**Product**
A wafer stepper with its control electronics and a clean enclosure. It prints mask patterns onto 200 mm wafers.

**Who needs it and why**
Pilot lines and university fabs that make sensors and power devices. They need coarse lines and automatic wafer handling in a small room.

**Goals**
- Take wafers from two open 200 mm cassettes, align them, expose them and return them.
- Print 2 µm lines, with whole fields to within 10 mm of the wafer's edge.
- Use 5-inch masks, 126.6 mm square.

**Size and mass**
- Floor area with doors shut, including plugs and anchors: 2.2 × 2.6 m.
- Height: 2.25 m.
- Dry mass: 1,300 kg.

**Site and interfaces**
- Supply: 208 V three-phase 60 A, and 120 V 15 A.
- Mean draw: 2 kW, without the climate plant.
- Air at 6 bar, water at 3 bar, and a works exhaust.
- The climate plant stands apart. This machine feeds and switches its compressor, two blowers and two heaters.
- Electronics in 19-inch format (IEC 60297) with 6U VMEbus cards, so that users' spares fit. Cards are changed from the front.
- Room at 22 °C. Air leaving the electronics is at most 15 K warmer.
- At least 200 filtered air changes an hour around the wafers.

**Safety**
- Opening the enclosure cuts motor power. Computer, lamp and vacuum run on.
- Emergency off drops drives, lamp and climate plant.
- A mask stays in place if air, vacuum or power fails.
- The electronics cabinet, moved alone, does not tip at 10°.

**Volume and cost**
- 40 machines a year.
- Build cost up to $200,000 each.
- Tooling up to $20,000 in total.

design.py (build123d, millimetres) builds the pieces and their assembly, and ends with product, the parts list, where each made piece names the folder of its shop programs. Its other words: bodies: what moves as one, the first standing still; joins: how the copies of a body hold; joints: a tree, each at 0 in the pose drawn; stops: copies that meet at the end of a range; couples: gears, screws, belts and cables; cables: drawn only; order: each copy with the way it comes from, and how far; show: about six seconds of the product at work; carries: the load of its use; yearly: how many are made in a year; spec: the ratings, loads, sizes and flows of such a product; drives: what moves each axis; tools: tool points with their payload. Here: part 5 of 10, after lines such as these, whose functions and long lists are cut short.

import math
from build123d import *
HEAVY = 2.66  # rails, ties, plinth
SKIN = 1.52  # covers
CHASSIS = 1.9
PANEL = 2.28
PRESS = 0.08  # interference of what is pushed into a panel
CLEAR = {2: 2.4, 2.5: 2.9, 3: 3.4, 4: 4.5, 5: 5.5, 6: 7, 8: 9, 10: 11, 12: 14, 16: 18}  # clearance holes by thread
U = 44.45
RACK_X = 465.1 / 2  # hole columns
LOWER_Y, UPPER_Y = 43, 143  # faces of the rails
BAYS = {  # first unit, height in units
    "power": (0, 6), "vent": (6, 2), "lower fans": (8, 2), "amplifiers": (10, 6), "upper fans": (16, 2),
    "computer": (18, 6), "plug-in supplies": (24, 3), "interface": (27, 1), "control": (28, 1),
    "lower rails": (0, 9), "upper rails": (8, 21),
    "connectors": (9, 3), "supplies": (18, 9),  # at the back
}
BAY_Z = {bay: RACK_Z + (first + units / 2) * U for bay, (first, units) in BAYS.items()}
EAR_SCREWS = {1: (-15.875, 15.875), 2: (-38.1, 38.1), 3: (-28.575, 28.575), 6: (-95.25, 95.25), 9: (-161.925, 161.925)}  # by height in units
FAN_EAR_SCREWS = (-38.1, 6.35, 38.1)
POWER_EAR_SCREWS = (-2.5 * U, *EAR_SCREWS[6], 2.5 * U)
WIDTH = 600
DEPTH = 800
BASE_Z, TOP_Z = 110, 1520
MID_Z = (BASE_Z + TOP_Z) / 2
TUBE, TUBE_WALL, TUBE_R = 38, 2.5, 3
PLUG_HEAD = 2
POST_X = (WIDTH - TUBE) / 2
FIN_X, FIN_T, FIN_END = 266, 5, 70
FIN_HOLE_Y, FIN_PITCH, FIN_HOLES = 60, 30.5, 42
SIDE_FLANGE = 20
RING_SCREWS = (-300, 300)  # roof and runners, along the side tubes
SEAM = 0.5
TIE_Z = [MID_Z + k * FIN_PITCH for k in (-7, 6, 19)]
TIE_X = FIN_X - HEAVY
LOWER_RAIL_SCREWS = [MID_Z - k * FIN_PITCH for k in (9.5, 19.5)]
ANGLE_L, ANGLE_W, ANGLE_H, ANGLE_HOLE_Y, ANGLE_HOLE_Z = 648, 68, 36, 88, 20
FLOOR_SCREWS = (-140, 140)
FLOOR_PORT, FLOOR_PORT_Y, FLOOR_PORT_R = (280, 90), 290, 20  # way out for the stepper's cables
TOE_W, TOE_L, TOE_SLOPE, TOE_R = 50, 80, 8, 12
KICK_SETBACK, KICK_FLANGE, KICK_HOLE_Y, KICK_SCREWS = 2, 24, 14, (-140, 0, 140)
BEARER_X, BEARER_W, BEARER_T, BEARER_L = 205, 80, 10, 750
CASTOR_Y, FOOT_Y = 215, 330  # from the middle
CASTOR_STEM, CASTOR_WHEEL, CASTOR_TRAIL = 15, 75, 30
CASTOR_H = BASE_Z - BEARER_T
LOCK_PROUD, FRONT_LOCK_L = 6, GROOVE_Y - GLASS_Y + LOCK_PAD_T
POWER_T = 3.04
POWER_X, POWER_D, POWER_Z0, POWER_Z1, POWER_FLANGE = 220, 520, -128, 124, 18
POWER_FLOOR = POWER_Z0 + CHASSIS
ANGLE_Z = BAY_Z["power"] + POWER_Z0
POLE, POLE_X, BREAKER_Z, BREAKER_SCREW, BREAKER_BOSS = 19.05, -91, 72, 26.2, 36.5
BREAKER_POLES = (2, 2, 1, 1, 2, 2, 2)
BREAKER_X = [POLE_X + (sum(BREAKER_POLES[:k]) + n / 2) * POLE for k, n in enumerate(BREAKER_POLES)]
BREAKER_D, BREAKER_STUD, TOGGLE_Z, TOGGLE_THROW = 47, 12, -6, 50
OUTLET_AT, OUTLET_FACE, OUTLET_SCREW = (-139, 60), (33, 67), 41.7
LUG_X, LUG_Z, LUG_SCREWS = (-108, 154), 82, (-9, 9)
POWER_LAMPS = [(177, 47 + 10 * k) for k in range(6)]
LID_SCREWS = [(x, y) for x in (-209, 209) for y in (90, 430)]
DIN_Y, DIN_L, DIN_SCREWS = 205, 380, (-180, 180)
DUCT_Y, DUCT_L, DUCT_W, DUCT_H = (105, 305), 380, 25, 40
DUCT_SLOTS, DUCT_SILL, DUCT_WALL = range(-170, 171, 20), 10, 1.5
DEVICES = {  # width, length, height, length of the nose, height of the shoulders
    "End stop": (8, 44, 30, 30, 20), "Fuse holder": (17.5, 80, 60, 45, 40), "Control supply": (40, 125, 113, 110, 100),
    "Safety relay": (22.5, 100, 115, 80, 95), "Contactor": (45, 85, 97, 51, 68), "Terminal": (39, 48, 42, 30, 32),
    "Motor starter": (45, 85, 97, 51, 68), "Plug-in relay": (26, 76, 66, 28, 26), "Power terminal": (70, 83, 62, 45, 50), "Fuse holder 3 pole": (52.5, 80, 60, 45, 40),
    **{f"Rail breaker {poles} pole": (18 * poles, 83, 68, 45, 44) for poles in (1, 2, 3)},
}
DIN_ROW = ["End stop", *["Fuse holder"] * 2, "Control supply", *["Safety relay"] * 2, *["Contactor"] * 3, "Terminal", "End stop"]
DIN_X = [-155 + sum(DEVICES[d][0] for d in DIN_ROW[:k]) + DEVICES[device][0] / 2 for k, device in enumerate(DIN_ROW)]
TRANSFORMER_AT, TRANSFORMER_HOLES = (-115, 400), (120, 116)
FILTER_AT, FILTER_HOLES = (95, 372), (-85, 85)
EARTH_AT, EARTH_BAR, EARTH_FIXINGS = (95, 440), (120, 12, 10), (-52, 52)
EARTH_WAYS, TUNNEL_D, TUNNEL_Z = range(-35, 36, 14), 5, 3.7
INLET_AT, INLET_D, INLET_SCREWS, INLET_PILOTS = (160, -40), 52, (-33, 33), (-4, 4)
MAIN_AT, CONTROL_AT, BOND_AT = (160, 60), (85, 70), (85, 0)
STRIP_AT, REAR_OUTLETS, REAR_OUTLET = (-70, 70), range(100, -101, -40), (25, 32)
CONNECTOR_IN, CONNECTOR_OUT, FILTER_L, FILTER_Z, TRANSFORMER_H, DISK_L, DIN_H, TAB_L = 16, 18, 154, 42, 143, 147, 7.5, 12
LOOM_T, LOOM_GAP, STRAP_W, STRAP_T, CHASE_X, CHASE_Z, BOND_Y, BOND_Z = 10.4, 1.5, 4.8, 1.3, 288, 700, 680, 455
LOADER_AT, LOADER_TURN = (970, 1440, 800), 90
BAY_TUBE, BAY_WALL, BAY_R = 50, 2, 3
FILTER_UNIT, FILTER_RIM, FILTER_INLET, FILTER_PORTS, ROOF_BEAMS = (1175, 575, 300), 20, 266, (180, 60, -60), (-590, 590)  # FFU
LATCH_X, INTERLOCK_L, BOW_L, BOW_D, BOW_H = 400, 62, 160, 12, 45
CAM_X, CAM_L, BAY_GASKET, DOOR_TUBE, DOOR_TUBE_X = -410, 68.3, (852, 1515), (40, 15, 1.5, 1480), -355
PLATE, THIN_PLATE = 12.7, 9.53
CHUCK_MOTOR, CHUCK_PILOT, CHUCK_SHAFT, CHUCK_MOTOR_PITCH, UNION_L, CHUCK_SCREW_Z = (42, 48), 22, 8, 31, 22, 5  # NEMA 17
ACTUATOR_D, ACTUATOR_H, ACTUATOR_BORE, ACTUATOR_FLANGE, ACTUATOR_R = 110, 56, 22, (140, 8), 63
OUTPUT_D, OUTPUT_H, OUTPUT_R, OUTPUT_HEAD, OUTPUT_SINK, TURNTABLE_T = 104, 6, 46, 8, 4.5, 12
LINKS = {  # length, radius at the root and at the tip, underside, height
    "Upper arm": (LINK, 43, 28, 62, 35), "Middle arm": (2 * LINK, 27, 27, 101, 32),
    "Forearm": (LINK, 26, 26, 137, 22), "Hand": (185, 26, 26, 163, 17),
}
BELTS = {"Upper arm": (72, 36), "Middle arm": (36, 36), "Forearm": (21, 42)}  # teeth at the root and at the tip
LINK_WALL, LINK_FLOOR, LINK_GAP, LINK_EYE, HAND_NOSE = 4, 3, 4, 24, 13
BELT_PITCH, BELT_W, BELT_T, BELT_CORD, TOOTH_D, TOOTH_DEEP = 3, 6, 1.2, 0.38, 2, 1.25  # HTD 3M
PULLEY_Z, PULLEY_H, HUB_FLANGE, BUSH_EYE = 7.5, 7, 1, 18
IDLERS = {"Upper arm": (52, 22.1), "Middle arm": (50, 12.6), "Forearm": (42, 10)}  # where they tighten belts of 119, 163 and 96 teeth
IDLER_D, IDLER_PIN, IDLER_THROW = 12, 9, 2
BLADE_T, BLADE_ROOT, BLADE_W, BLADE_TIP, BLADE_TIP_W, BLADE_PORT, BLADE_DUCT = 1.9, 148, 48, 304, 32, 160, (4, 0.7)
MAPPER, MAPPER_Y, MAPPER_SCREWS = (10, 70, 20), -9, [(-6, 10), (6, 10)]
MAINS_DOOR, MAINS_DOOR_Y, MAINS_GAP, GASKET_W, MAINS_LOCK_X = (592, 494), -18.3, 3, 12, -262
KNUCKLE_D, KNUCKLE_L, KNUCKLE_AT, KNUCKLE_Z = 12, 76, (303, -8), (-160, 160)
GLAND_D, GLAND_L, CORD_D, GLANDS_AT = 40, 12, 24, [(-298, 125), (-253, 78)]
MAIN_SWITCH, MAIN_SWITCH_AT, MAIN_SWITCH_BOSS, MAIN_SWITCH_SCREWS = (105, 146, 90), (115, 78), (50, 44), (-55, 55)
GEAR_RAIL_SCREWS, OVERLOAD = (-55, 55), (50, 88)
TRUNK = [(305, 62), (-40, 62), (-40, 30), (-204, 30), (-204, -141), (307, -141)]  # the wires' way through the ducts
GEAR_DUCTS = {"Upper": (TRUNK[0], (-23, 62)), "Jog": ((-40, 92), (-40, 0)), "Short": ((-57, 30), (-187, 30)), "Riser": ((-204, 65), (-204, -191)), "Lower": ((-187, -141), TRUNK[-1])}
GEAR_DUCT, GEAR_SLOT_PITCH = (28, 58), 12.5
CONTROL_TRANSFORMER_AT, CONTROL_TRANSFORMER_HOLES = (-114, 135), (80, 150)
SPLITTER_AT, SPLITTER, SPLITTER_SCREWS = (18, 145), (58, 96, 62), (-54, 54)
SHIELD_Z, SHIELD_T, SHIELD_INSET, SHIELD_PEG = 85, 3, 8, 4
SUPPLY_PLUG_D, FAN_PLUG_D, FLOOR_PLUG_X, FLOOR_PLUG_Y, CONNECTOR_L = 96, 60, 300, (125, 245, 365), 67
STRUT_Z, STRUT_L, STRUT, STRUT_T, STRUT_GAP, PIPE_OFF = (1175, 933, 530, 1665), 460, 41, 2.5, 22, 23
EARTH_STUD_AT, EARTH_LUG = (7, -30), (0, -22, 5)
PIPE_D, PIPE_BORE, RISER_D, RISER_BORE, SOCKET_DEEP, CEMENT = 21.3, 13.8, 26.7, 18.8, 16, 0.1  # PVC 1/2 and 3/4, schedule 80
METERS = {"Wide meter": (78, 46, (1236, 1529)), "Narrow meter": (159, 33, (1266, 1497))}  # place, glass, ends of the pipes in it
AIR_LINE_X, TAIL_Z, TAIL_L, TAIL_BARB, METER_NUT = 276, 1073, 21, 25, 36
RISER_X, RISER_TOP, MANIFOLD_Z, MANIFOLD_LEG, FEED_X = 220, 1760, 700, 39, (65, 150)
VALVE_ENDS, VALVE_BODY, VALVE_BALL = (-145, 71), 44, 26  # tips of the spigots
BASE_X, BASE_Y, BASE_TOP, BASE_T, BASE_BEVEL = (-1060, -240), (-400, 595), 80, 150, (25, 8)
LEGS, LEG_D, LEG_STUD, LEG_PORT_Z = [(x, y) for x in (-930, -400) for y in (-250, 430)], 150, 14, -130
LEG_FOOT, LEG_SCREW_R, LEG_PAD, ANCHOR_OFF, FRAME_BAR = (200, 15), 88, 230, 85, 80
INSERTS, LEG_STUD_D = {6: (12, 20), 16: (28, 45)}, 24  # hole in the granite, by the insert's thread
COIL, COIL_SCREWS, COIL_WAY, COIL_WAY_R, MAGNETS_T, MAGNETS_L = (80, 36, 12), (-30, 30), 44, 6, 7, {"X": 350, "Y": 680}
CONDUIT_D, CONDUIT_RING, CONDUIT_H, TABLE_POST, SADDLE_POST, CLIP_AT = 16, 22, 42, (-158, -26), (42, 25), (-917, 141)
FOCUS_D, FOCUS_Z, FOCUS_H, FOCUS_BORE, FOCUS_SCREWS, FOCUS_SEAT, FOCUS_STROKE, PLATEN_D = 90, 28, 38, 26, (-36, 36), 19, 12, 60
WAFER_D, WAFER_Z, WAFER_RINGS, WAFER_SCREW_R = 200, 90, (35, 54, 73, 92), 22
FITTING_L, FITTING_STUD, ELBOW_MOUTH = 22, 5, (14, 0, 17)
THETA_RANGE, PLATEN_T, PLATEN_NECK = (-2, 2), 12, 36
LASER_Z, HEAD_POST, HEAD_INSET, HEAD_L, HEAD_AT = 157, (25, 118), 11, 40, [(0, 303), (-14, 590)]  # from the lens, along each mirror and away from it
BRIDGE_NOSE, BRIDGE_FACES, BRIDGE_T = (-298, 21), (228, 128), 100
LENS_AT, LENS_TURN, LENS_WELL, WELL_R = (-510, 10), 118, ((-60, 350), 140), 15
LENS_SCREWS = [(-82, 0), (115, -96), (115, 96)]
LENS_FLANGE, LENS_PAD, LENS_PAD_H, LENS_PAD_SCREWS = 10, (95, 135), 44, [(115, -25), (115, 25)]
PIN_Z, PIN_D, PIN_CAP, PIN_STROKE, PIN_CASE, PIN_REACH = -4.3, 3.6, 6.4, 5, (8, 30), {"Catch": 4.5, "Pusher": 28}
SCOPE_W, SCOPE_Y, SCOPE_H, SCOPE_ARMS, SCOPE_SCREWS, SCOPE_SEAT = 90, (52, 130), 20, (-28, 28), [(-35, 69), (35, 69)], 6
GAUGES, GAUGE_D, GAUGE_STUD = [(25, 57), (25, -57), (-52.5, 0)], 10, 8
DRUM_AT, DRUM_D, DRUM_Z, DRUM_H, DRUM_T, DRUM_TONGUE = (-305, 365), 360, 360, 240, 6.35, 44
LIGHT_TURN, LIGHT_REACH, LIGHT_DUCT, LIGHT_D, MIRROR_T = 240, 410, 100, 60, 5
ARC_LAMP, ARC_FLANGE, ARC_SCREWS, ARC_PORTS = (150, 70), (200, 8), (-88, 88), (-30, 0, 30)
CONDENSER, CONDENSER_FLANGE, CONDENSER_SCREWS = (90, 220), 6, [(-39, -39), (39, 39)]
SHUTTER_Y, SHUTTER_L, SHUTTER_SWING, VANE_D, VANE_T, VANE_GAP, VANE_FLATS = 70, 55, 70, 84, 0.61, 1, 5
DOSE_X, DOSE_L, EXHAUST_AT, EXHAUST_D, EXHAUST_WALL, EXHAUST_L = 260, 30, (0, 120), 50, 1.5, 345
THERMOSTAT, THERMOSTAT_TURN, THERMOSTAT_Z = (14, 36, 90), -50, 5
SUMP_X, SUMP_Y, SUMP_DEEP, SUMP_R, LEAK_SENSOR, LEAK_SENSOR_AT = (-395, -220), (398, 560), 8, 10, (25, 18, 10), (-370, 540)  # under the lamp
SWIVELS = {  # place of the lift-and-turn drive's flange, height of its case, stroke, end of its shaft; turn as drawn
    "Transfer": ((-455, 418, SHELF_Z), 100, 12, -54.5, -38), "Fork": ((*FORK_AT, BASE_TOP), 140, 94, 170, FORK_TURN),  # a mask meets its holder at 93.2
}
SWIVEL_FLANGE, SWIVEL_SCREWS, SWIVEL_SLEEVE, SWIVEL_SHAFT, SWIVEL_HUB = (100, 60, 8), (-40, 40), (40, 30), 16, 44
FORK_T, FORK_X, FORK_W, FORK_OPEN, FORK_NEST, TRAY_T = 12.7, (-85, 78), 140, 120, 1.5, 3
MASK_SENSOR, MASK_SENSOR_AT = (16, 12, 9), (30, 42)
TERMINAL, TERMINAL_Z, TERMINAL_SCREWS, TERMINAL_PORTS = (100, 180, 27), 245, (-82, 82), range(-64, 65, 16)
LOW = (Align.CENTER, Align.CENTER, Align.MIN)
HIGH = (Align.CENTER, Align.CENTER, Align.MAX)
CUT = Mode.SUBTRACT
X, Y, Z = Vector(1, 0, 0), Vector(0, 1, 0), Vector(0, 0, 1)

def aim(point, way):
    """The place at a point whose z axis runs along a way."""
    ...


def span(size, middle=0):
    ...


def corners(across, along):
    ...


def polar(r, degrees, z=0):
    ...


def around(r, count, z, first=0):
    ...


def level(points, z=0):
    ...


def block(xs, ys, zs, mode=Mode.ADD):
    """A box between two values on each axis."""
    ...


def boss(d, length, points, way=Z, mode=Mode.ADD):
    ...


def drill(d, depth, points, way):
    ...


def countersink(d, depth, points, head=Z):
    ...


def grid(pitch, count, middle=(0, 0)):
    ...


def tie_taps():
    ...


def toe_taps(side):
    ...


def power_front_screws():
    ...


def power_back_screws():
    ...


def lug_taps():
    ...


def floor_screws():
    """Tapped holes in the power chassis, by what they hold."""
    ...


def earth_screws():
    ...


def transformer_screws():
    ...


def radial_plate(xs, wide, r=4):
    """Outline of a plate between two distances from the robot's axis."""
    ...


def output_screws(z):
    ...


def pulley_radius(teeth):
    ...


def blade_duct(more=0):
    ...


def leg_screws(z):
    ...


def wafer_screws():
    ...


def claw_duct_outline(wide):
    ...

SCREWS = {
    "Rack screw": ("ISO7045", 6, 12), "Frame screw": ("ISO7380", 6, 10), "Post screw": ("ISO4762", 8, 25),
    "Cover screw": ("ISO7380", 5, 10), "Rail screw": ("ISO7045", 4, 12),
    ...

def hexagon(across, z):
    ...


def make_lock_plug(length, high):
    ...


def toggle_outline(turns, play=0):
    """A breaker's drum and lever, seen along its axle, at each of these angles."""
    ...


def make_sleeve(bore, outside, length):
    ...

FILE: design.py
def make_actuator_output():
    with BuildPart() as output:
        boss(OUTPUT_D, OUTPUT_H, [(0, 0, ACTUATOR_H)], -Z)
        boss(OUTPUT_D - 4, OUTPUT_H + SEAM + 12, [(0, 0, ACTUATOR_H)], -Z)
        drill(ACTUATOR_BORE, ACTUATOR_H, [(0, 0, 0)], Z)
        drill(4, 10, output_screws(ACTUATOR_H), -Z)
    return output.part


def belt_outline(name, more):
    """Round both pulleys, and inside the idler, which bears on the belt's back."""
    centres = [Vector(), X * LINKS[name][0], Vector(IDLERS[name])]
    radii = [r + more for r in (*map(pulley_radius, BELTS[name]), -IDLER_D / 2 - BELT_T)]
    with BuildSketch(mode=Mode.PRIVATE) as outline:
        with BuildLine():
            strands = []
            for k in range(3):
                way = centres[k] - centres[k - 1]
                out = way.normalized().rotate(Axis.Z, -math.degrees(math.acos((radii[k - 1] - radii[k]) / way.length)))
                strands.append(Line(centres[k - 1] + out * radii[k - 1], centres[k] + out * radii[k]))
            for k in range(3):
                TangentArc(strands[k - 1] @ 1, strands[k] @ 0, tangent=strands[k - 1] % 1)
        make_face()
    return outline.sketch


def make_belt(name):
    with BuildPart() as belt:
        extrude(belt_outline(name, BELT_T), BELT_W, dir=Z)
        extrude(belt_outline(name, 0), BELT_W, dir=Z, mode=CUT)
    return belt.part


def make_idler_pin():
    """Turned by its slot about the screw, which then locks it; heights are from the link's underside."""
    top = PULLEY_Z + PULLEY_H + 2
    with BuildPart() as pin:
        boss(IDLER_D - 1, top - LINK_FLOOR, [(0, 0, LINK_FLOOR)])
        drill(IDLER_D, PULLEY_H + 0.1, [(0, 0, PULLEY_Z - 0.05)], Z)
        boss(IDLER_PIN - 0.04, top - LINK_FLOOR, [(0, 0, LINK_FLOOR)])
        block(span(IDLER_D), span(1.2), (top - 1, top), CUT)
        drill(3, 7, [(IDLER_THROW, 0, LINK_FLOOR)], Z)
    return pin.part


def make_duct_foil():
    with BuildPart() as foil:
        extrude(blade_duct(8), -0.1)
    return foil.part


def make_mapper():
    with BuildPart() as mapper:
        block((0, MAPPER[0]), span(MAPPER[1], MAPPER_Y), (0, MAPPER[2]))
        chamfer(mapper.edges().group_by(Axis.Z)[-1], 1)
        drill(CLEAR[3], MAPPER[0], [(0, y, z) for y, z in MAPPER_SCREWS], X)
        drill(7, 1, [(MAPPER[0], y, MAPPER[2] / 2) for y in span(MAPPER[1] - 16, MAPPER_Y)], -X)  # lenses
    return mapper.part


# ---------------------------------------------------------------- Bought parts of the exposure unit

def make_insert(d):
    hole, length = INSERTS[d]
    return make_sleeve(d, hole - CEMENT, length)


def make_isolator_leg():
    """About the face that bears the granite."""
    floor = BASE_T - BASE_TOP - LOADER_AT[2] + PLATE
    with BuildPart() as leg:
        boss(*LEG_FOOT, [(0, 0, floor)])
        boss(LEG_D, -20 - floor, [(0, 0, floor)])
        chamfer(leg.edges().sort_by(Axis.Z)[-1], 5)
        Cylinder(LEG_D / 3, 20, align=HIGH)  # piston
        Cylinder(LEG_STUD_D / 2 - 2, LEG_STUD, align=LOW)
        chamfer(leg.edges().sort_by(Axis.Z)[-1], 4)
        block((0, LEG_D / 2 + 25), span(30), span(50, LEG_PORT_Z + 25))  # levelling valve
        drill(CLEAR[8], LEG_FOOT[1], leg_screws(floor), Z)
    return leg.part


def make_push_fitting():
    with BuildPart() as fitting:
        Cylinder(2.5, FITTING_STUD, align=HIGH)
        extrude(hexagon(11, 0), 8)
        Cylinder(5, FITTING_L, align=LOW)
        chamfer(fitting.edges().sort_by(Axis.Z)[-1], 1)
        Hole(1.25)
    return fitting.part


def make_elbow_fitting():
    """Its banjo swivels on the hollow screw."""
    reach, _, high = ELBOW_MOUTH
    with BuildPart() as fitting:
        Cylinder(2.5, FITTING_STUD, align=HIGH)
        extrude(hexagon(10, 0), 8)
        Cylinder(5, FITTING_L, align=LOW)
        boss(9, reach, [ELBOW_MOUTH], -X)
        drill(2.5, reach, [ELBOW_MOUTH], -X)
        drill(2.8, FITTING_STUD + high + 2, [(0, 0, -FITTING_STUD)], Z)
    return fitting.part


def conduit_ring(z):
    boss(CONDUIT_RING, 12, [(0, -6, z)], Y)
    drill(CONDUIT_D, 12, [(0, -6, z)], Y)
    block(span(CONDUIT_D - 4), span(12), (z, z + CONDUIT_RING), CUT)


def make_conduit_post():
    with BuildPart() as post:
        Cylinder(2, 8, align=HIGH)
        extrude(hexagon(8, 0), CONDUIT_H - CONDUIT_D / 2 - 1)
        conduit_ring(CONDUIT_H)
    return post.part


def make_conduit_clip():
    with BuildPart() as clip:
        Box(CONDUIT_D, 30, 2, align=LOW)
        conduit_ring(CONDUIT_RING / 2 + SEAM)
    return clip.part


def make_buffer(size, core=None):
    with BuildPart() as buffer:
        boss(*size, [(0, 0, 0)])
        fillet(buffer.edges().sort_by(Axis.Z)[-1], 2)
        if core:
            Cylinder((core[0] - CEMENT) / 2, core[1], align=HIGH)
    return buffer.part


def make_magnet_track(axis):
    with BuildPart() as track:
        Box(MAGNETS_L[axis], COIL[1], MAGNETS_T - 3, align=LOW)
        with GridLocations(16, 0, MAGNETS_L[axis] // 16, 1):
            Box(13, COIL[1] - 4, MAGNETS_T, align=LOW)
        block(span(MAGNETS_L[axis]), (COIL[1] / 2 - 1.5, COIL[1] / 2), (0, MAGNETS_T - SEAM))  # scale, under the coil's read head
    return track.part


def coil_taps():
    return [(x, 0, 0) for x in COIL_SCREWS]


def make_motor_coil():
    with BuildPart() as forcer:
        Box(*COIL, align=LOW)
        chamfer(forcer.edges().filter_by(Axis.Z), 2)
        drill(4, 9, coil_taps(), Z)
    return forcer.part


def make_focus_case():
    with BuildPart() as case:
        Cylinder(FOCUS_D / 2, FOCUS_H, align=LOW)
        drill(PLATEN_D + 10.1, 10 + FOCUS_STROKE, [(0, 0, 10)], Z)
        drill(PLATEN_D + 0.06, FOCUS_H, [(0, 0, 10)], Z)
        Hole(FOCUS_BORE / 2)
        drill(4, 9, [(x, 0, 0) for x in FOCUS_SCREWS], Z)
    return case.part


def platen_bearing(play, mode):
    boss(PLATEN_NECK + 2 * play, 8, [(0, 0, -PLATEN_T)], -Z, mode)
    boss(PLATEN_NECK + 8 + 2 * play, 6 + 2 * play, [(0, 0, play - PLATEN_T - 8)], -Z, mode)


def make_focus_sleeve():
    long = WAFER_Z - PLATE - FOCUS_Z - 10
    with BuildPart() as sleeve:
        boss(PLATEN_D, long - PLATEN_T - SEAM, [(0, 0, -long)])
        boss(PLATEN_D + 10, 10, [(0, 0, -long)])
        platen_bearing(0.03, CUT)
        drill(FOCUS_BORE, long, [(0, 0, 0)], -Z)
    return sleeve.part


def make_focus_platen():
    """About its top; it turns in the sleeve."""
    with BuildPart() as platen:
        Cylinder(PLATEN_D / 2 - SEAM, PLATEN_T, align=HIGH)
        platen_bearing(0, Mode.ADD)
        Hole(FOCUS_BORE / 2)
        drill(4, 10, wafer_screws(), -Z)
    return platen.part


def make_laser_head():
    """About the post's axis; the beam leaves along -z, and its own nut locks it."""
    r = HEAD_POST[0] / 2
    with BuildPart() as head:
        boss(12, HEAD_L, [(0, 0, -r - 2)])
        chamfer(head.edges().filter_by(GeomType.CIRCLE), SEAM)
        extrude(hexagon(15, r), 4)
        drill(6, 1, [(0, 0, -r - 2)], Z)
    return head.part


def make_height_gauge():
    with BuildPart() as gauge:
        Cylinder(GAUGE_D / 2, BRIDGE_T + 10, align=HIGH)
        chamfer(gauge.edges().sort_by(Axis.Z)[0], 1)
        Cylinder(4, GAUGE_STUD, align=LOW)
    return gauge.part


def make_microscope():
    """Its two objectives look down beside the field, through the mask's keys and the lens at the wafer's."""
    with BuildPart() as scope:
        block(span(SCOPE_W), SCOPE_Y, (0, SCOPE_H))
        chamfer(scope.edges().filter_by(Axis.Z), 2)
        for x in SCOPE_ARMS:
            block(span(8, x), (-4, SCOPE_Y[0]), (2, 12))
        drill(5, 1, [(x, 0, 2) for x in SCOPE_ARMS], Z)
        with Locations(*level(SCOPE_SCREWS, SCOPE_H)):
            CounterBoreHole(CLEAR[4] / 2, OUTPUT_HEAD / 2, SCOPE_H - SCOPE_SEAT)
    return scope.part


def make_pin_case():
    """About its nose; air draws the rod in against the spring."""
    d, long = PIN_CASE
    with BuildPart() as case:
        Cylinder(d / 2, long, align=HIGH)
        drill(PIN_D + 0.06, 8, [(0, 0, 0)], -Z)
        drill(6.06, 4 + PIN_STROKE, [(0, 0, -8)], -Z)
        extrude(hexagon(6, -long), -4)
    return case.part


def make_pin_rod(kind):
    with BuildPart() as rod:
        boss(PIN_D, 8 + PIN_REACH[kind], [(0, 0, -8)])
        chamfer(rod.edges().sort_by(Axis.Z)[-1], SEAM)
        boss(6, 4, [(0, 0, -8)], -Z)  # piston
        if kind == "Pusher":
            boss(PIN_CAP, 4, [(0, 0, PIN_REACH[kind] - 3)], -Z)  # bears on the mask's edge
    return rod.part


def make_dose_sensor():
    with BuildPart() as sensor:
        Cylinder(8, DOSE_L, align=HIGH)
        extrude(hexagon(17, 0), -6)
        Cylinder(6, DRUM_T + (LIGHT_DUCT - LIGHT_D) / 2, align=LOW)  # reaches the rim of the beam
    return sensor.part


def make_leak_sensor():
    with BuildPart() as sensor:
        Box(*LEAK_SENSOR, align=LOW)
        chamfer(sensor.edges().group_by(Axis.Z)[-1], 2)
        block(span(8), span(LEAK_SENSOR[1]), (0, SEAM), CUT)
    return sensor.part


def make_projection_lens():
    """Prism block, barrel and mirror cell; about its flange's seat, on the axis of the field."""
    (_, end), wide = LENS_WELL
    with BuildPart() as lens:
        Box(90, 90, BRIDGE_T + 10, align=HIGH)
        boss(86, end - 20, [(0, 0, -BRIDGE_T / 2)], X)
        boss(wide - 14, 80, [(end - 20, 0, -BRIDGE_T / 2)], -X)
        extrude(radial_plate((-LENS_PAD[0], LENS_PAD[1]), 220, 10), LENS_FLANGE)
        block(LENS_PAD, span(80), (0, LENS_PAD_H))
        for z, way in ((LENS_FLANGE, -Z), (-BRIDGE_T - 10, Z)):
            drill(LIGHT_D, 4, [(0, 0, z)], way)  # windows
        countersink(6, LENS_FLANGE, level(LENS_SCREWS, LENS_FLANGE))
        drill(8, 20, level(LENS_PAD_SCREWS, LENS_PAD_H), -Z)
        drill(8, GAUGE_STUD + SEAM, level(GAUGES), Z)
    return lens.part


def lamp_ports():
    return [(x, ARC_LAMP[0] / 2, -ARC_FLANGE[1] - 10) for x in ARC_PORTS]


def make_arc_lamp():
    """About its flange's seat; water and cord come in below."""
    (d, high), (_, thick) = ARC_LAMP, ARC_FLANGE
    with BuildPart() as lamp:
        Cylinder(d / 2, high, align=LOW)
        with Locations((0, 0, high)):
            Cone(20, d / 2 - 10, high - 15, align=HIGH, mode=CUT)  # reflector
        Cylinder(5, high, align=LOW)
        with Locations((0, 0, high / 2)):
            Sphere(11)
        boss(*ARC_FLANGE, [(0, 0, 0)], -Z)
        block(span(90), (0, d / 2), (-thick, -thick - 20))
        drill(CLEAR[6], thick, [(x, 0, 0) for x in ARC_SCREWS], -Z)
        for turn in range(210, 331, 30):  # air gets in round a corner, and light does not get out
            drill(12, thick + 22, [polar(55, turn, -thick)], Z)
            drill(10, d / 2, [polar(55, turn, 15)], polar(1, turn))
    return lamp.part


def make_fold_mirror():
    with BuildPart() as glass:
        Box(LIGHT_DUCT + 41, LIGHT_DUCT, MIRROR_T, align=LOW)
    return glass.part


def make_condenser():
    d, long = CONDENSER
    with BuildPart() as condenser:
        Cylinder(d / 2, long, align=HIGH)
        chamfer(condenser.edges().sort_by(Axis.Z)[0], 5)
        Box(d + 6, d + 6, CONDENSER_FLANGE, align=HIGH)
        for z, way in ((0, -Z), (-long, Z)):
            drill(LIGHT_D, 4, [(0, 0, z)], way)  # the outer lenses
        drill(CLEAR[4], CONDENSER_FLANGE, level(CONDENSER_SCREWS), -Z)
    return condenser.part


def make_shutter_motor():
    with BuildPart() as motor:
        Cylinder(18, SHUTTER_L, align=HIGH)
        chamfer(motor.edges().sort_by(Axis.Z)[0], 2)
        Cylinder(6, DRUM_T, align=LOW)
        drill(CHUCK_SHAFT + 0.06, 30 + DRUM_T, [(0, 0, DRUM_T)], -Z)
        drill(20.1, 10.1, [(0, 0, -30)], Z)
    return motor.part


def make_shutter_shaft():
    seat = DRUM_T + VANE_GAP
    with BuildPart() as shaft:
        boss(CHUCK_SHAFT, seat + SEAM + 29.95, [(0, 0, -29.95)])
        boss(20, 10, [(0, 0, -29.95)])  # rotor
        for side in (-1, 1):
            block(span(CHUCK_SHAFT), (side * VANE_FLATS / 2, side * CHUCK_SHAFT), (seat, seat + SEAM), CUT)
        drill(4, 8, [(0, 0, seat + SEAM)], -Z)
    return shaft.part


def make_thermostat():
    """About the drum's axis."""
    deep, wide, high = THERMOSTAT
    with BuildPart() as thermostat:
        block((DRUM_D / 2 - 2, DRUM_D / 2 + deep), span(wide), (0, high))
        chamfer(thermostat.edges().group_by(Axis.X)[-1], 1.5)
        Cylinder(DRUM_D / 2, high, align=LOW, mode=CUT)
    return thermostat.part


def make_swivel_case(name):
    (_, high, stroke, end, _), (_, wide, flange), (d, long) = SWIVELS[name], SWIVEL_FLANGE, SWIVEL_SLEEVE
    with BuildPart() as case:
        Box(wide, wide, high, align=LOW)
        chamfer(case.edges().filter_by(Axis.Z), 5)
        Box(*SWIVEL_FLANGE, align=LOW)
        drill(d + 0.06, long + stroke, [(0, 0, flange)], Z)
        drill(SWIVEL_SHAFT + 0.06, high, [(0, 0, flange)], Z * end)
        drill(CLEAR[6], flange, [(x, 0, 0) for x in SWIVEL_SCREWS], Z)
    return case.part


def make_swivel_sleeve():
    """Rises in the case, and carries the shaft's bearings."""
    (d, long), flange = SWIVEL_SLEEVE, SWIVEL_FLANGE[2]
    with BuildPart() as sleeve:
        boss(d, long, [(0, 0, flange)])
        drill(SWIVEL_SHAFT + 0.02, long, [(0, 0, flange)], Z)
        drill(d - 9.9, 10.1, [(0, 0, flange + 9.95)], Z)
    return sleeve.part


def make_swivel_shaft(name):
    end, collar = SWIVELS[name][3], SWIVEL_FLANGE[2] + 10
    with BuildPart() as shaft:
        boss(SWIVEL_SHAFT - 0.03, abs(end - collar), [(0, 0, collar)], Z * end)
        boss(SWIVEL_SLEEVE[0] - 10, 10, [(0, 0, collar)])
        block((1 - SWIVEL_SHAFT / 2, -SWIVEL_SHAFT), span(SWIVEL_SHAFT), span(2 * FORK_T, end), CUT)
    return shaft.part


def make_claw_foil():
    with BuildPart() as foil:
        extrude(claw_duct_outline(BLADE_DUCT[0] + 6), -0.1)
    return foil.part


def make_mask_sensor():
    with BuildPart() as sensor:
        Box(*MASK_SENSOR, align=LOW)
        block(span(6), span(MASK_SENSOR[1]), span(4, MASK_SENSOR[2]), CUT)
    return sensor.part


def terminal_ports():
    return [(TERMINAL[0] / 2, y, TERMINAL[2] / 2) for y in TERMINAL_PORTS]


def make_valve_terminal():
    wide, _, high = TERMINAL
    with BuildPart() as valves:
        Box(*TERMINAL, align=LOW)
        with Locations(*[(0, y + TERMINAL_PORTS.step / 2, high) for y in TERMINAL_PORTS[:-1]]):
            Box(wide, 1, 4, mode=CUT)
        drill(6, 1, terminal_ports(), -X)
        drill(CLEAR[3], high, [(0, y, 0) for y in TERMINAL_SCREWS], Z)
    return valves.part


# ---------------------------------------------------------------- Bought parts of the chamber and its pipework

def filter_ports():
    return [(-FILTER_UNIT[0] / 2, y, FILTER_UNIT[2] / 2) for y in FILTER_PORTS]


def make_filter_unit():
    long, wide, high = FILTER_UNIT
    with BuildPart() as unit:
        Box(*FILTER_UNIT, align=LOW)
        chamfer(unit.edges().group_by(Axis.Z)[-1], FILTER_RIM)
        Box(long - 2 * FILTER_RIM, wide - 2 * FILTER_RIM, 10, align=LOW, mode=CUT)  # the filter's face
        with BuildSketch(Plane.XY.offset(high)):  # inlet guard
            for r in range(FILTER_INLET // 2, 20, -16):
                Circle(r)
                Circle(r - 11, mode=CUT)
        extrude(amount=-5, mode=CUT)
        boss(PIPE_BORE, TAIL_BARB, filter_ports(), -X)
    return unit.part


def make_interlock():
    """Its own nut locks it against the lintel's inner face."""
    with BuildPart() as switch:
        Cylinder(6, INTERLOCK_L, align=LOW)
        chamfer(switch.edges().filter_by(GeomType.CIRCLE), SEAM)
        extrude(hexagon(17, BAY_TUBE), 4)
    return switch.part


def make_bow_handle():
    with BuildPart() as handle:
        with BuildLine(Plane.YZ):
            FilletPolyline((-BOW_L / 2, 0), (-BOW_L / 2, BOW_H), (BOW_L / 2, BOW_H), (BOW_L / 2, 0), radius=1.5 * BOW_D)
        with BuildSketch(), Locations((0, -BOW_L / 2)):
            Circle(BOW_D / 2)
        sweep()
    return handle.part


def make_earth_stud():
    _, reach, high = EARTH_LUG
    with BuildPart() as stud:
        Cylinder(3, 16, align=LOW)
        Cylinder(6, high + 1, align=LOW)
        extrude(hexagon(10, high + 1), 5)
        boss(7, -reach, [(0, 0, high)], -Y)
    return stud.part


def make_strut():
    """About its back."""
    with BuildPart() as strut:
        block((0, STRUT_L), (-STRUT, 0), span(STRUT))
        fillet(strut.edges().filter_by(Axis.X), STRUT_T)
        block((0, STRUT_L), (STRUT_T - STRUT, -STRUT_T), span(STRUT - 2 * STRUT_T), CUT)
        block((0, STRUT_L), (-STRUT, -STRUT_T), span(STRUT_GAP), CUT)
    return strut.part


def make_pipe_clip(d):
    """About the pipe's axis; its two barbs snap behind the strut's lips."""
    behind = PIPE_OFF + STRUT_T
    with BuildPart() as clip:
        Cylinder(d / 2 + 2, 16)
        block(span(10), (0, PIPE_OFF), span(16))
        block(span(20), (PIPE_OFF - 4, PIPE_OFF), span(STRUT - 2 * STRUT_T))
        block(span(20), (PIPE_OFF, behind), span(STRUT_GAP))
        block(span(20), (behind, behind + 3), span(STRUT_GAP + 1))
        block(span(20), (PIPE_OFF - 1, behind + 3), span(STRUT_GAP - 3), CUT)
        Cylinder((d - PRESS) / 2, 16, mode=CUT)
        block(span(d - 1.2), (0, -d), span(16), CUT)
    return clip.part


def pipe_sockets(d, floors, way):
    drill(d + CEMENT, SOCKET_DEEP, floors, way)


def make_flow_meter(name):
    """About the floor of its lower socket."""
    _, glass, (low, high) = METERS[name]
    with BuildPart() as meter:
        boss(glass, high - low - 2 * METER_NUT, [(0, 0, METER_NUT)])
        for z, way in ((0, Z), (high - low, -Z)):
            with Locations(aim((0, 0, z), way)):
                boss(PIPE_D + 9, METER_NUT + SOCKET_DEEP, [(0, 0, -SOCKET_DEEP)])
                boss(glass + 6, 14, [(0, 0, METER_NUT - 14)])  # union nut
                pipe_sockets(PIPE_D, [(0, 0, 0)], -Z)
        if name == "Narrow meter":
            block(span(14), (0, glass / 2 + 12), span(40, 2 * METER_NUT))  # low-flow contact
        Hole(PIPE_BORE / 2)
    return meter.part


def make_meter_pipe(name):
    return make_sleeve(PIPE_BORE, PIPE_D, METERS[name][2][0] - TAIL_Z)


def make_hose_tail(barb):
    """About the floor of its socket."""
    with BuildPart() as tail:
        boss(PIPE_D + 7, TAIL_L + SOCKET_DEEP, [(0, 0, -TAIL_L)])
        extrude(hexagon(30, -TAIL_L), 10)
        Cylinder(barb / 2, TAIL_L + TAIL_BARB, align=HIGH)
        with Locations(*[(0, 0, -TAIL_L - z) for z in (6, 15)]):
            Cone(barb / 2, barb / 2 + 0.8, 7, align=HIGH)
        pipe_sockets(PIPE_D, [(0, 0, 0)], Z)
        Hole(round(0.7 * barb) / 2)
    return tail.part


def make_valve_body():
    low, high = VALVE_ENDS
    with BuildPart() as body:
        boss(PIPE_D, high - low, [(0, 0, low)])
        Cylinder(VALVE_BODY / 2 - 3, 60)
        boss(VALVE_BODY, 18, [(0, 0, 24), (0, 0, -42)])  # union nuts
        boss(18, VALVE_BODY / 2 + 6, [(0, 0, 0)], -Y)
        drill(VALVE_BALL + 0.1, 20.1, [(0, -10.05, 0)], Y)
        drill(10.1, VALVE_BODY, [(0, 0, 0)], -Y)
        Hole(PIPE_BORE / 2)
    return body.part


def make_valve_handle():
    neck = VALVE_BODY / 2 + 7
    with BuildPart() as handle:
        boss(VALVE_BALL, 20, [(0, -10, 0)], Y)
        boss(10, neck, [(0, 0, 0)], -Y)
        Hole(PIPE_BORE / 2)
        with BuildSketch(Plane.XZ.offset(neck)):
            SlotOverall(74, 26, 90)
        extrude(amount=18, taper=8)
    return handle.part


def make_manifold():
    """An elbow from the riser, a tee and an elbow to the two feeds; about the riser's axis."""
    legs = [(0, Z, RISER_D), *((x - RISER_X, -Z, PIPE_D) for x in FEED_X)]
    with BuildPart() as manifold:
        for d, mode in ((RISER_D + 8, Mode.ADD), (RISER_BORE, CUT)):
            boss(d, RISER_X - FEED_X[0] + d, [(d / 2, 0, 0)], -X, mode)
            for x, way, pipe in legs:
                boss(d + pipe - RISER_D - 1, MANIFOLD_LEG + SOCKET_DEEP, [(x, 0, 0)], way, mode)
        for x, way, pipe in legs:
            pipe_sockets(pipe, [Vector(x, 0, 0) + way * MANIFOLD_LEG], way)
    return manifold.part


# ---------------------------------------------------------------- Bought parts of the mains box

def make_knuckle(upper):
    """Half of a weld-on hinge: the lower has the pin and a fin for the box, the upper a fin for the door."""
    half = KNUCKLE_L / 2 * (1 if upper else -1)
    with BuildPart() as knuckle:
        boss(KNUCKLE_D, abs(half), [(0, 0, 0)], Z * half)
        fillet(knuckle.edges().sort_by(Axis.Z)[-upper], 4)
        if upper:
            block((MAINS_DOOR[0] / 2 - KNUCKLE_AT[0], 0), span(3), (0, half - 5))
            drill(7.1, 22, [(0, 0, 0)], Z)
        else:
            block(span(3), (0, -KNUCKLE_AT[1]), (0, half + 5))
            Cylinder(3.5, 20, align=LOW)
    return knuckle.part


def make_door_gasket(opening):
    with BuildPart() as gasket:
        with BuildSketch(Plane.XZ):
            RectangleRounded(*(size + 2 * GASKET_W for size in opening), 6)
            RectangleRounded(*opening, 3, mode=CUT)
        extrude(amount=-MAINS_DOOR_Y - SKIN)
        chamfer(gasket.edges().group_by(Axis.Y)[0], 1)
    return gasket.part


def make_latch_knob():
    with BuildPart() as knob:
        add(make_lock_plug(CAM_L, LOCK_PROUD))
        Cylinder(6.5, 30, align=HIGH)
        Cylinder(6.5, LOCK_PROUD + 6, align=LOW)
        with BuildSketch(Plane.XY.offset(LOCK_PROUD + 0.2)):
            SlotOverall(44, 9)
        extrude(amount=20, taper=5)
    return knob.part


def make_gland(d, cord):
    with BuildPart() as gland:
        Cylinder(d / 2, GLAND_L, align=HIGH)
        Cylinder(d / 2 + 1, d + 2, align=LOW)
        fillet(gland.edges().sort_by(Axis.Z)[-1], d / 8)
        for z, high in ((0, d / 5), (0.4 * d, 0.4 * d)):
            extrude(hexagon(d + 4, z), high)
        Hole(cord / 2)
    return gland.part


def main_switch_lugs(end):
    return [(x, end * MAIN_SWITCH[1] / 2, -45) for x in (-35, 0, 35)]


def make_main_switch():
    """About its face, which bears on the inside of the wall."""
    half = TOGGLE_THROW / 2
    with BuildPart() as switch:
        Box(*MAIN_SWITCH, align=HIGH)
        chamfer(switch.edges().filter_by(Axis.Y), 2)
        Box(*MAIN_SWITCH_BOSS, 3.5, align=LOW)
        extrude(toggle_outline((-half, -half / 3, half / 3, half), 0.05), POLE - 3.9, both=True, mode=CUT)
        drill(5, 10, [(0, y, 0) for y in MAIN_SWITCH_SCREWS], -Z)
        with Locations(*main_switch_lugs(-1), *main_switch_lugs(1)):
            Box(24, 2, 30, mode=CUT)
    return switch.part


def overload_relay():
    """Hangs under a starter's contactor; about that one's lower end."""
    wide, (long, high) = DEVICES["Contactor"][0], OVERLOAD
    with BuildPart() as relay:
        block(span(wide), (0, -long), (0, high - 25))
        block(span(wide), (0, -long / 2), (0, high))
        drill(6, 4, level(grid((11, 11), (4, 2), (0, -0.75 * long)), high - 25), -Z)
        boss(12, 2, [(-11, -12, high)])  # current dial
        block(span(9, 8), span(9, -15), (high, high + 3))  # reset key
    return relay.part


def along(ends, wide, zs, mode=Mode.ADD):
    """A block between two points of the gear plate."""
    block(*((a, b) if a != b else span(wide, a) for a, b in zip(*ends)), zs, mode)

def make_gear_duct(name):
    """Cut to length, with its fingers broken out where the next duct meets it."""
    ends, (wide, high) = GEAR_DUCTS[name], GEAR_DUCT
    upright = ends[0][0] == ends[1][0]
    first, last = sorted(end[upright] / GEAR_SLOT_PITCH for end in ends)
    with BuildPart() as duct:
        along(ends, wide, (0, high))
        for run in (ends, *zip(TRUNK, TRUNK[1:])):
            along(run, wide - 2 * DUCT_WALL, (2, high), CUT)
        with Locations(*[Pos(*[ends[0][not upright], k * GEAR_SLOT_PITCH][::1 if upright else -1], DUCT_SILL) * Rot(0, 0, 90 * upright) for k in range(math.ceil(first + 0.35), math.ceil(last - 0.35))]):
            Box(8, 2 * wide, high, align=LOW, mode=CUT)
        if name != "Riser":
            along(ends, wide + 1 + 2 * DUCT_WALL, (high - 2, high + DUCT_WALL))  # cover
    return duct.part


def make_control_transformer():
    with BuildPart() as transformer:
        block(span(76), span(128), (22, 92))  # windings
        fillet(transformer.edges().filter_by(Axis.Z), 14)
        block(span(96), span(84), (3, 112))  # core
        Box(96, 166, 3, align=LOW)
        block(span(106), span(80, 20), (112, 132))  # covered terminals
        chamfer(transformer.edges().group_by(Axis.Z)[-1], 3)
        drill(CLEAR[5], 3, level(corners(*CONTROL_TRANSFORMER_HOLES)), Z)
    return transformer.part


def make_splitter():
    wide, long, high = SPLITTER
    with BuildPart() as splitter:
        Box(*SPLITTER, align=LOW)
        Box(wide, long + 24, 3, align=LOW)
        for _, y in grid((0, long / 3), (1, 3)):
            block(span(wide - 6), span(long / 3 - 6, y), (high - 8, high), CUT)
            drill(12, 14, [(-15, y, high)], -Z)
            drill(6, 12, level(grid((11, 11), (2, 2), (12, y)), high), -Z)
        drill(CLEAR[5], 3, [(0, y, 0) for y in SPLITTER_SCREWS], Z)
    return splitter.part


def make_earth_bar(size, ways, fixings):
    """Each wire lies in a tunnel of its own, under the tip of a screw."""
    long, wide, high = size
    with BuildPart() as bar:
        Box(*size, align=LOW)
        boss(6, 4, [(x, 0, high) for x in ways])
        block(span(long), span(1), (high + 2.5, high + 4), CUT)
        drill(TUNNEL_D, wide, [(x, -wide / 2, TUNNEL_Z) for x in ways], Y)
        drill(CLEAR[5], high, [(x, 0, 0) for x in fixings], Z)
    return bar.part


def make_shield_post():
    """A barb at each end snaps behind the sheet."""
    with BuildPart() as post:
        Cylinder(4, SHIELD_Z, align=LOW)
        for z, way, sheet in ((0, -Z, HEAVY), (SHIELD_Z, Z, SHIELD_T)):
            with Locations(aim((0, 0, z), way)):
                Cylinder(SHIELD_PEG / 2 + 0.2, sheet, align=LOW)
                with Locations((0, 0, sheet)):
                    Cone(SHIELD_PEG / 2 + 0.7, 1.5, 4, align=LOW)
                Box(1.4, 8, sheet + 4, align=LOW, mode=CUT)
    return post.part


def make_cord_connector():
    """Locking connector, about the inlet's flange."""
    with BuildPart() as connector:
        boss(INLET_D + 2, CONNECTOR_L - 5, [(0, 0, 5)])
        chamfer(connector.edges().sort_by(Axis.Z)[-1], 10)
        boss(INLET_D - 5, 5, [(0, 0, 0)])
    return connector.part


def make_supply_plug(d, pins):
    """IEC 60309, or without pins a multipole coupler; about its cable entry."""
    with BuildPart() as plug:
        with BuildSketch(Plane.XZ):
            Polygon((0, 0), (20, 0), (36, 50), (36, 130), (SUPPLY_PLUG_D / 2, 130), (SUPPLY_PLUG_D / 2, 150), (35, 150), (35, 210), (0, 210), align=None)
        revolve(axis=Axis.Z)
        if pins:
            drill(64, 55, [(0, 0, 155)], Z)
            boss(8, 45, around(18, pins, 155))
        else:
            drill(6, 55, around(11, 4, 155) + around(26, 12, 155), Z)  # compressor and earth, and round them feeders and pilots
        scale(by=d / SUPPLY_PLUG_D)
    return plug.part


# ---------------------------------------------------------------- Places and order of assembly

PLACES, BODIES, JOINS, JOINTS, STOPS, COUPLES, DRIVES, ORDER = {}, {"frame": []}, [], [], [], [], [], []
HERE, OVER, ROUND = Location(), Rot(0, 180, 0), Rot(0, 0, 180)
BACK = Pos(0, DEPTH, 0) * ROUND  # the cabinet as seen from behind
FRONT = Rot(90, 0, 0)  # a part's z axis points at the viewer
REAR = ROUND * FRONT
LIFT = Z * 300


def spot(place, *point):
    return (place * Pos(*point)).position


def turned(place, way):
    return spot(place, *way) - place.position


def listed(vector):
    return [round(v, 3) + 0 for v in Vector(vector)]


def enter(piece, place):
    PLACES.setdefault(piece, []).append(place)
    return f"{piece}-{len(PLACES[piece])}"


def put(steps, names, *moves):
    """One step of the order; the moves lead from the place outward."""
    way = {"path": [listed(m) for m in moves]} if moves[1:] else {"from": listed(moves[0].normalized()), "travel": round(moves[0].length, 1)} if moves else {}
    steps.append({"put": names, **way})
    return names


def fit(steps, piece, places, *moves):
    return put(steps, [enter(piece, place) for place in places], *moves)


def fit_one(steps, piece, place, *moves):
    return fit(steps, piece, [place], *moves)[0]


def thread_in(steps, piece, places):
    """Bands that are fed into their place."""
    steps.append({"put": [enter(piece, place) for place in places], "in_place": "threaded"})
    return steps[-1]["put"]


def fit_unit(steps, pieces, place, *moves):
    return put(steps, [enter(piece, place) for piece in pieces], *moves)


def fit_group(steps, name, built, *moves):
    steps.append({"group": name, "steps": built})
    put(steps, ["@" + name], *moves)


def screw_in(steps, piece, base, points, head, travel=None):
    return fit(steps, piece, [base * aim(point, head) for point in points], turned(base, head) * (travel or SCREWS[piece][2] + 2))


def join(names, other, how):
    JOINS.extend([name, other, how] for name in names)


def members(steps):
    return [name for step in steps for name in (members(step["steps"]) if "group" in step else step["put"]) if name[0] != "@"]


def joint(name, kind, on, names, at, axis, limits=None, **more):
    BODIES[name] = names
    JOINTS.append({"name": name, "type": kind, "on": on, "moves": name, "at": listed(at), "axis": listed(axis), **({"range": limits} if limits else {}), **more})


def drive(name, by, rated, peak, speed, brake=False):
    DRIVES.append({"joint": name, "by": list(by), "rated": rated, "peak": peak, "speed": speed, "brake": brake})


def bay(name, y=UPPER_Y):
    return Pos(0, y, BAY_Z[name])


def rack_holes(name):
    rows = POWER_EAR_SCREWS if name == "power" else FAN_EAR_SCREWS if "fans" in name else EAR_SCREWS[BAYS[name][1]]
    covered = name == "lower fans"  # the lower rails stand in front of its lowest holes
    return [(x, z) for x in (-RACK_X, RACK_X) for z in rows[covered:]]


def rack_in(name, base, built, travel, thick=PANEL):
    """Slides a finished chassis between the rails and screws its ears to them."""
    over_rails = [turned(base, -Y) * 10, Z * 1.5 * U] if name in ("lower fans", "connectors") else []
    fit_group(ORDER, name, built, *over_rails, turned(base, -Y) * travel)
    screw_in(ORDER, "Rack screw", base, [(x, -thick, z) for x, z in rack_holes(name)], -Y)


def ring(steps, base, front):
    """Four tubes, MIG welded and ground flush."""
    ends = [fit_one(steps, front, base * Pos(0, TUBE / 2, 0))]
    sides = fit(steps, "Side tube", [base * Pos(x, DEPTH / 2, 0) for x in (-POST_X, POST_X)], Y * 30)
    ends.append(fit_one(steps, "Cross tube", base * BACK * Pos(0, TUBE / 2, 0), Y * 30))
    for end in ends:
        join(sides, end, "weld")
    return ends


RING_EARTH = Pos(WIDTH / 2 - SIDE_FLANGE - 6, BOND_Y, BASE_Z + TUBE)


def lay_frame():
    low, high, top = Pos(0, 0, BASE_Z + TUBE / 2), Pos(0, 0, TOP_Z - TUBE / 2) * OVER, []
    sills = ring(ORDER, low, "Sill")
    join([fit_one(ORDER, "Earth tab", RING_EARTH, Z * 30)], "Side tube-2", "weld")  # spot welded
    for bearer in fit(ORDER, "Bearer", [Pos(x, DEPTH / 2, CASTOR_H) for x in (-BEARER_X, BEARER_X)], Z * -30):
        join(sills, bearer, "weld")
    heads = [(x, y, TUBE / 2 - TUBE_WALL) for x in (-POST_X, POST_X) for y in (TUBE / 2, DEPTH - TUBE / 2)]
    fit(ORDER, "Post", [end * Pos(0, 0, MID_Z) * hand * Pos(POST_X, 0, 0) for end in (HERE, BACK) for hand in (HERE, OVER)], Z * 50)
    screw_in(ORDER, "Post screw", low, heads, -Z, 65)
    lintels = ring(top, high, "Cross tube")
    fit_group(ORDER, "top ring", top, Z * 50)
    screw_in(ORDER, "Post screw", high, heads, -Z, 65)
    for side in (-1, 1):
        ends = [Pos(side * (WIDTH / 2 - PLUG_HEAD), y, end.position.Z) * Rot(0, side * 90, 0) for end in (low, high) for y in (TUBE / 2, DEPTH - TUBE / 2)]
        for plug, tube in zip(fit(ORDER, "Tube plug", ends, X * side * 20), sills + lintels):
            join([plug], tube, "press")


def lay_plinth():
    under = Pos(0, DEPTH / 2, CASTOR_H)
    for k, (x, y) in enumerate(corners(2 * BEARER_X, 2 * CASTOR_Y), 1):
        place = under * Pos(x, y, 0) * Rot(0, 0, 90)
        _, fork, wheel = fit_unit(ORDER, ["Castor plate", "Castor fork", "Castor wheel"], place, Z * -30)
        joint(f"castor {k} swivel", "hinge", "frame", [fork], place.position, Z)
        joint(f"castor {k} wheel", "hinge", f"castor {k} swivel", [wheel], spot(place, -CASTOR_TRAIL, 0, CASTOR_WHEEL / 2 - CASTOR_H), X)
    feet = corners(2 * BEARER_X, 2 * FOOT_Y)
    for k, (x, y) in enumerate(feet, 1):
        steps = []
        fit_one(steps, "Levelling foot", under * Pos(x, y, -CASTOR_H))
        fit_one(steps, "Foot nut", under * aim((x, y, 0), -Z), Z * 50)
        fit_group(ORDER, f"foot {k}", steps, Z * -40)
    for side, hand in ((1, HERE), (-1, BACK)):
        runner, toe = hand * Pos(WIDTH / 2, DEPTH / 2, BASE_Z), Pos(side * (WIDTH - TOE_W) / 2, 0, BASE_Z)
        fit_one(ORDER, "Runner", runner, X * side * 60)
        screw_in(ORDER, "Frame screw", runner, [(-TUBE / 2, y, -HEAVY) for y in RING_SCREWS], -Z)
        fit_one(ORDER, "Toe", toe, Y * -80)
        screw_in(ORDER, "Frame screw", toe * Pos(side * HEAVY, 0, 0), toe_taps(side), X * side)
    fit_one(ORDER, "Kick plate", Pos(0, 0, BASE_Z), Y * -120)
    screw_in(ORDER, "Frame screw", HERE, [(x, KICK_HOLE_Y, BASE_Z - HEAVY) for x in KICK_SCREWS], -Z)
    floor = Pos(0, DEPTH / 2, BASE_Z)
    plate = fit_one(ORDER, "Floor plate", floor, Z * 80, Y * -DEPTH)
    join(thread_in(ORDER, "Edging", [floor * Pos(0, FLOOR_PORT_Y, SKIN / 2)]), plate, "glue")  # self-adhesive
    screw_in(ORDER, "Cover screw", floor, [(x, y, SKIN) for x in (-BEARER_X, BEARER_X) for y in FLOOR_SCREWS], Z)


def lay_rails():
    for hand in (HERE, BACK):
        base = hand * Pos(TIE_X, DEPTH / 2, 0)
        fit(ORDER, "Tie", [base * Pos(0, 0, z) for z in TIE_Z], turned(hand, -X) * 60)
        screw_in(ORDER, "Frame screw", base, [(0, y, z + FIN_PITCH / 2) for z in TIE_Z for y in span(DEPTH - 2 * FIN_HOLE_Y)], -X)
    for piece, name, corner, y in (("Lower rail", "lower rails", FIN_X, LOWER_Y), ("Upper rail", "upper rails", TIE_X, UPPER_Y)):
        for end in (HERE, BACK):
            for side, hand in ((1, HERE), (-1, OVER)):
                fit_one(ORDER, piece, end * bay(name, y) * hand * Pos(corner, 0, 0), turned(end, X) * side * -60)
    for hand in (HERE, BACK):
        base = hand * Pos(TIE_X, DEPTH / 2, 0)
        screw_in(ORDER, "Frame screw", base, [(0, y, z) for y in span(DEPTH - 2 * FIN_HOLE_Y) for z in LOWER_RAIL_SCREWS], -X, 150)
        screw_in(ORDER, "Frame screw", base, [(-HEAVY, y, z + drop) for _, y, drop in tie_taps() for z in TIE_Z], -X)
        fit_one(ORDER, "Support angle", base * Pos(0, 0, ANGLE_Z), turned(hand, -X) * 60)
        screw_in(ORDER, "Frame screw", base, [(-HEAVY, y, ANGLE_Z + ANGLE_HOLE_Z) for y in span(DEPTH - 2 * ANGLE_HOLE_Y)], -X)


def fit_breaker(steps, name, poles, place):
    case, toggle = fit_unit(steps, [f"Breaker {poles} pole", f"Toggle {poles} pole"], place, turned(place, -Z) * 25, LIFT)
    joint(name, "hinge", "frame", [toggle], spot(place, 0, 0, TOGGLE_Z), turned(place, X), [0, TOGGLE_THROW], holds_by=[toggle, case])


def fit_connectors(steps, places, wall):
    out = turned(places[0], Z)
    fit(steps, "Circular connector", places, out * 30)
    fit(steps, "Connector nut", [place * aim((0, 0, -wall), -Z) for place in places], out * -20)


POWER = bay("power", LOWER_Y)
POWER_BACK, POWER_BASE = POWER * Pos(0, POWER_D, 0), POWER * Pos(0, 0, POWER_FLOOR)
CONTROL_PORT, POWER_EARTH = (POWER_BACK * Pos(x, CHASSIS, z) * REAR for x, z in (CONTROL_AT, BOND_AT))
INLET, OUTLET_STRIP = (POWER_BACK * Pos(x, 0, z) * REAR for x, z in (INLET_AT, STRIP_AT))
OUTLETS = [OUTLET_STRIP * Pos(x, 0, 0) for x in REAR_OUTLETS]


def lay_power_unit():
    steps, row = [], []
    chassis = fit_one(steps, "Power chassis", POWER)
    panel = fit_one(steps, "Power panel", POWER, Y * -30)
    back = fit_one(steps, "Power back", POWER_BACK, Y * 30)
    join([panel, back], chassis, "weld")  # TIG stitches
    join([fit_one(steps, "Earth tab", POWER_EARTH, Y * 30)], back, "weld")  # spot welded
    join(fit(steps, "Clinch nut", [POWER * aim((x, y, POWER_Z0), -Z) for x, y in transformer_screws() + earth_screws()], Z * -10), chassis, "press")
    fit_one(steps, "Mains inlet", INLET, Y * -20, LIFT)
    fit_breaker(steps, "main breaker", 3, POWER_BACK * Pos(MAIN_AT[0], 0, MAIN_AT[1]) * REAR)
    join([fit_one(steps, "Outlet strip", OUTLET_STRIP, Y * 40)], back, "snap")
    screw_in(steps, "Small screw", POWER_BACK, [(x, CHASSIS, z) for x, z in power_back_screws()], Y)
    fit_connectors(steps, [CONTROL_PORT], CHASSIS)
    for k, (poles, x) in enumerate(zip(BREAKER_POLES, BREAKER_X), 1):
        fit_breaker(steps, f"breaker {k}", poles, POWER * Pos(x, 0, BREAKER_Z) * FRONT)
    fit_one(steps, "Service outlet", POWER * Pos(OUTLET_AT[0], 0, OUTLET_AT[1]) * FRONT, Y * 20, LIFT)
    screw_in(steps, "Small screw", POWER, [(x, -POWER_T, z) for x, z in power_front_screws()], -Y)
    join(fit(steps, "Green lamp", [POWER * Pos(x, -POWER_T, z) * FRONT for x, z in POWER_LAMPS[:1]], Y * -25), panel, "press")
    fit(steps, "Lockout lug", [POWER * Pos(x, -POWER_T, LUG_Z) * hand for x, hand in zip(LUG_X, (HERE, OVER))], Y * -25)
    screw_in(steps, "Small screw", POWER * Pos(0, -POWER_T - SKIN, 0), lug_taps(), -Y)
    fit_one(steps, "Transformer", POWER_BASE * Pos(*TRANSFORMER_AT), LIFT)
    screw_in(steps, "Cover screw", POWER_BASE, [(x, y, 3) for x, y in transformer_screws()], Z)
    rail = fit_one(row, "Device rail", POWER_BASE * Pos(0, DIN_Y))
    for device, x in zip(DIN_ROW, DIN_X):
        name = fit_one(row, device, POWER_BASE * Pos(x, DIN_Y, DIN_H), X * DIN_L)
        if device == "End stop":
            join([name], rail, "clamp")
    fit_group(steps, "device rail", row, LIFT)
    join(fit(steps, "Wire duct", [POWER_BASE * Pos(0, y) for y in DUCT_Y], LIFT), chassis, "glue")  # self-adhesive
    fit_one(steps, "Line filter", POWER_BASE * Pos(*FILTER_AT), LIFT)
    fit_one(steps, "Earth bar", POWER_BASE * Pos(*EARTH_AT), LIFT)
    for what, seat in (("rail", 1), ("filter", 2)):
        screw_in(steps, "Chassis screw", POWER_BASE, [(x, y, seat) for x, y in floor_screws()[what]], Z)
    screw_in(steps, "Earth screw", POWER_BASE, [(x, y, EARTH_BAR[2]) for x, y in earth_screws()], Z)
    fit_one(steps, "Power lid", POWER * Pos(0, 0, POWER_Z1), Z * 30)
    screw_in(steps, "Chassis screw", POWER, [(x, y, POWER_Z1 + SKIN) for x, y in LID_SCREWS], Z)
    rack_in("power", POWER, steps, 700, POWER_T)
    join(fit(ORDER, "Outlet plug", OUTLETS[:5], Y * 300), "Outlet strip-1", "press")
    join([fit_one(ORDER, "Circular plug", CONTROL_PORT, Y * 300)], "Circular connector-1", "press")
